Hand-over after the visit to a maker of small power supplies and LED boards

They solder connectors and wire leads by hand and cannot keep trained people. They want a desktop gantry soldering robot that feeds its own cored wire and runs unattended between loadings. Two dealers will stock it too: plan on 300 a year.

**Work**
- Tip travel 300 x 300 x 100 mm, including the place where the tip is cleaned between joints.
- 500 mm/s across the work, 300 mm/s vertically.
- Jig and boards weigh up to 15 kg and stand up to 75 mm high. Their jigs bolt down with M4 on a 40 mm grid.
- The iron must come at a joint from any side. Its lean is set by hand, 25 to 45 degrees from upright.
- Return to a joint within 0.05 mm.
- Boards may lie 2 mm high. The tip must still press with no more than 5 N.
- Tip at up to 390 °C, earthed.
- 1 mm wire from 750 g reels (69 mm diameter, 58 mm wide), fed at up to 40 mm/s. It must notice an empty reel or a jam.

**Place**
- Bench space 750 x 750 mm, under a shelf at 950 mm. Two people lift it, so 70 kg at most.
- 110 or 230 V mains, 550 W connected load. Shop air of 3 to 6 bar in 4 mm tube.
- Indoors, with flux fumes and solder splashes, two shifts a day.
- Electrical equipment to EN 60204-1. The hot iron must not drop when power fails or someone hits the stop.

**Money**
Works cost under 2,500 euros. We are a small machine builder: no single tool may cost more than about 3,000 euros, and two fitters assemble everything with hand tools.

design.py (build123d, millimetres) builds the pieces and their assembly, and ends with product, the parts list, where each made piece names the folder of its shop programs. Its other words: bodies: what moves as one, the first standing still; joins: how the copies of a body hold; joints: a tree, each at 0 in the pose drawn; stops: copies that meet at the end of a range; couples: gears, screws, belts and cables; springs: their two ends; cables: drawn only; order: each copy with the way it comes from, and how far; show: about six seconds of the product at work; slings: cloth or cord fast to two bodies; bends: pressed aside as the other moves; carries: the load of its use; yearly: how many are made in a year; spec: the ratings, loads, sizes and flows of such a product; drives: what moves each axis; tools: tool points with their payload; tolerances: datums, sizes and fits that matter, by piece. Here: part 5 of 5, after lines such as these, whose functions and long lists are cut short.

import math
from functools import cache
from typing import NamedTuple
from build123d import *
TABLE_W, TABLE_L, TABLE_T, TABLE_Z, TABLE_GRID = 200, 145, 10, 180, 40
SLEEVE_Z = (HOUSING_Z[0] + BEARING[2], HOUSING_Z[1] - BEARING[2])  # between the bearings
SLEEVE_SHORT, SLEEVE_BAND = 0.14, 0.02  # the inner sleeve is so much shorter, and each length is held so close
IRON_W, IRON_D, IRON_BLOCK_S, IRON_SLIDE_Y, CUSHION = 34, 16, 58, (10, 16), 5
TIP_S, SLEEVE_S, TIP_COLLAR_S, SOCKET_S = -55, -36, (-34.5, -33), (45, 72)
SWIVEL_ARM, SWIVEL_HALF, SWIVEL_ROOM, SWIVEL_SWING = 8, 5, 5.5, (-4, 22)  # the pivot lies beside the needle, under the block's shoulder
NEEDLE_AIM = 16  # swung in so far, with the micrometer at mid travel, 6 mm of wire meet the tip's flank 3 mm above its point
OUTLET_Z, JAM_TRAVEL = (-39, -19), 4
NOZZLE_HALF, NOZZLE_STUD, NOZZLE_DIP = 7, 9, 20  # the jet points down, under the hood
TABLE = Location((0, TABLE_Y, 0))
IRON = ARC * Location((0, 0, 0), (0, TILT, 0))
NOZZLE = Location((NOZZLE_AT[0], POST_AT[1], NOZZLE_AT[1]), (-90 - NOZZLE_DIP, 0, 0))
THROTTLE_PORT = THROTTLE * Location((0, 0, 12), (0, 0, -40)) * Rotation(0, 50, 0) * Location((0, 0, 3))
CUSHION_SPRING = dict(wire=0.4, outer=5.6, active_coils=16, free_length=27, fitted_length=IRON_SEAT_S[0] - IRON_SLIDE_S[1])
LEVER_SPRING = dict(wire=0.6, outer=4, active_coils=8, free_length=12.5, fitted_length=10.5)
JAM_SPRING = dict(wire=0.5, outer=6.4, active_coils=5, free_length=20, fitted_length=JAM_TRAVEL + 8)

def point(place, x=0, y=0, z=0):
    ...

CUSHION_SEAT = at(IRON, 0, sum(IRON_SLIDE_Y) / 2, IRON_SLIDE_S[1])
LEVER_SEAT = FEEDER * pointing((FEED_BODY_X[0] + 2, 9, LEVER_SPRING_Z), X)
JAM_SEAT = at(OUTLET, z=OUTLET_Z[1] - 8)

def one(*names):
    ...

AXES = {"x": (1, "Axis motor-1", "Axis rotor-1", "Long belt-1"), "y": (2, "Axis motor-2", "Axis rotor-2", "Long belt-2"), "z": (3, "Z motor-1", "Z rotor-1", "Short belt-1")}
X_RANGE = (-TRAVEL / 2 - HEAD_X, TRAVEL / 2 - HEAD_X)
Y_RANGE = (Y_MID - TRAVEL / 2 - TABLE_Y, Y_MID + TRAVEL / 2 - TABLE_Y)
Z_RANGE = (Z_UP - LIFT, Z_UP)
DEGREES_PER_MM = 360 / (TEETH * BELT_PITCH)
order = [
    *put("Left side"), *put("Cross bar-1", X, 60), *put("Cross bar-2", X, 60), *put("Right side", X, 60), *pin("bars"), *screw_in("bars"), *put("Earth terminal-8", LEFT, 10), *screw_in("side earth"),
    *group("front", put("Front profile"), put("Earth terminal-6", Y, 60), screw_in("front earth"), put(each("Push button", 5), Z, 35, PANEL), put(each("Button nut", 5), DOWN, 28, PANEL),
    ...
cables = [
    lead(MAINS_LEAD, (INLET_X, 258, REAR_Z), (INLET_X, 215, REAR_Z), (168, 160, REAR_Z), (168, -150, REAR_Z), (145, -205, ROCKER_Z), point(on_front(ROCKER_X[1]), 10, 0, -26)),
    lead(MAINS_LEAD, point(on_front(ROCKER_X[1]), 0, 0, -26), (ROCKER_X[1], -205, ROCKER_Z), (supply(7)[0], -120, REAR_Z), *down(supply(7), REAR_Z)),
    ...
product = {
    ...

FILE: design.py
    "stops": [
        {"joint": "y", "at": Y_RANGE[1], "between": ["Y carriage-1", "Carriage buffer-2"]}, {"joint": "y", "at": Y_RANGE[0], "between": ["Y carriage-1", "Carriage buffer-3"]},
        {"joint": "x", "at": X_RANGE[0], "between": ["X carriage-1", "Carriage buffer-5"]}, {"joint": "x", "at": X_RANGE[1], "between": ["X carriage-1", "Carriage buffer-7"]},
        {"joint": "z", "at": Z_RANGE[0], "between": ["Z slide-1", "Buffer-1"]}, {"joint": "z", "at": Z_RANGE[1], "between": ["Z slide-1", "Buffer-2"]},
        {"joint": "cushion", "at": 0, "between": ["Cushion rod-1", "Iron plate-1"]}, {"joint": "cushion", "at": CUSHION, "between": ["Iron slide-1", "Iron plate-1"]},
        *[{"joint": "aim", "at": end, "between": ["Needle swivel-1", "Needle block-1"]} for end in SWIVEL_SWING],
        {"joint": "jam", "at": 0, "between": ["Tube fitting-1", "Outlet block-1"]}, {"joint": "jam", "at": JAM_TRAVEL, "between": ["Wire guide-1", "Outlet block-1"]},
    ],
    "couples": [
        *[{"follows": f"{a} pulley", "drive": a, "ratio": DEGREES_PER_MM * (-1 if a == "x" else 1), "between": [f"Pulley-{k}", f"Belt grip-{k}"], "belt": belt} for a, (k, _, _, belt) in AXES.items()],
        *[{"follows": f"{a} idler", "drive": f"{a} pulley", "between": [f"Idler wheel-{k}", f"Pulley-{k}"], "belt": belt} for a, (k, _, _, belt) in AXES.items()],
        {"follows": "pinch", "drive": "feed", "ratio": -1, "between": ["Feed gear-2", "Feed gear-1"]},
    ],
    "slings": [[copy, "frame", "head"] for copy in one("Drag chain", "Chain leads")],
    "bends": [["Switch lever-2", "Wire guide-1"]],
    "springs": [
        {"copy": "Cushion spring-1", "from": ["iron", point(CUSHION_SEAT)], "to": ["arc", point(CUSHION_SEAT, z=CUSHION_SPRING["fitted_length"])]},
        {"copy": "Lever spring-1", "from": ["head", point(LEVER_SEAT)], "to": ["lever", point(LEVER_SEAT, z=LEVER_SPRING["fitted_length"])]},
        {"copy": "Jam spring-1", "from": ["head", point(JAM_SEAT)], "to": ["outlet", point(JAM_SEAT, z=JAM_SPRING["fitted_length"])]},
    ],
    # A belt axis pulls with the motor's 1.2 N m over the pulley's 9.55 mm when holding, and half of that when running.
    "drives": [
        *[{"joint": a, "by": [motor, shaft], "rated": 60, "peak": 125, "speed": 300 if a == "z" else 500, "brake": a == "z"} for a, (_, motor, shaft, _) in AXES.items()],
        {"joint": "r", "by": ["Small motor-1", "Small rotor-1"], "rated": 0.2, "peak": 0.42, "speed": 360},
        {"joint": "feed", "by": ["Small motor-2", "Small rotor-2"], "rated": 0.2, "peak": 0.42, "speed": 320},
    ],
    "tools": [{"on": "Tip-1", "at": point(IRON, z=TIP_S), "payload_kg": 0.3}, {"on": "Table-1", "at": point(TABLE, z=TABLE_Z), "payload_kg": 15}],
    "carries": [{"on": ["Table-1"], "newtons": 150}],
    "tolerances": {
        name: {"general": "ISO 2768-mK", "datums": [[r, 0, SLEEVE_Z[0]]], "features": [{"at": [r, 0, SLEEVE_Z[1] - short], "place": SLEEVE_BAND}]}
        for name, r, short in (("Bearing sleeve", 7, SLEEVE_SHORT), ("Outer sleeve", 13, 0))
    },
    "cables": cables,
    "order": order,
    "show": [
        {"move": {"z": 25, "aim": NEEDLE_AIM}, "seconds": 0.4},
        {"move": {"x": 95, "y": -30}, "seconds": 1},
        {"move": {"z": -55}, "seconds": 0.6},
        {"move": {"feed": 180, "spool": 50}, "seconds": 0.5},
        {"move": {"x": 160, "feed": 540, "spool": 150}, "seconds": 1, "steady": True},
        {"move": {"z": -20}, "seconds": 0.3},
        {"move": {"r": 90, "y": 10}, "seconds": 0.8},
        {"move": {"z": -55}, "seconds": 0.3},
        {"move": {"y": -60, "feed": 900, "spool": 250}, "seconds": 1, "steady": True},
        {"move": {"z": 25}, "seconds": 0.5},
        {"move": {"x": 0, "y": -160, "r": 0}, "seconds": 1.1},
    ],
    "spec": {
        "grams": 60000, "size": [None, None, 860], "volts": 230, "watts": 550, "hot": {"Tip-1": 390, "Heater-1": 390, "Heater generator-1": 60},
        "flows": [{"of": "air", "bar": 5, "in": point(THROTTLE_PORT, z=8), "out": point(NOZZLE, z=NOZZLE_HALF + 15), "bore": 1.8}],  # from the throttle on; the tubes before it are among the cables
    },
}
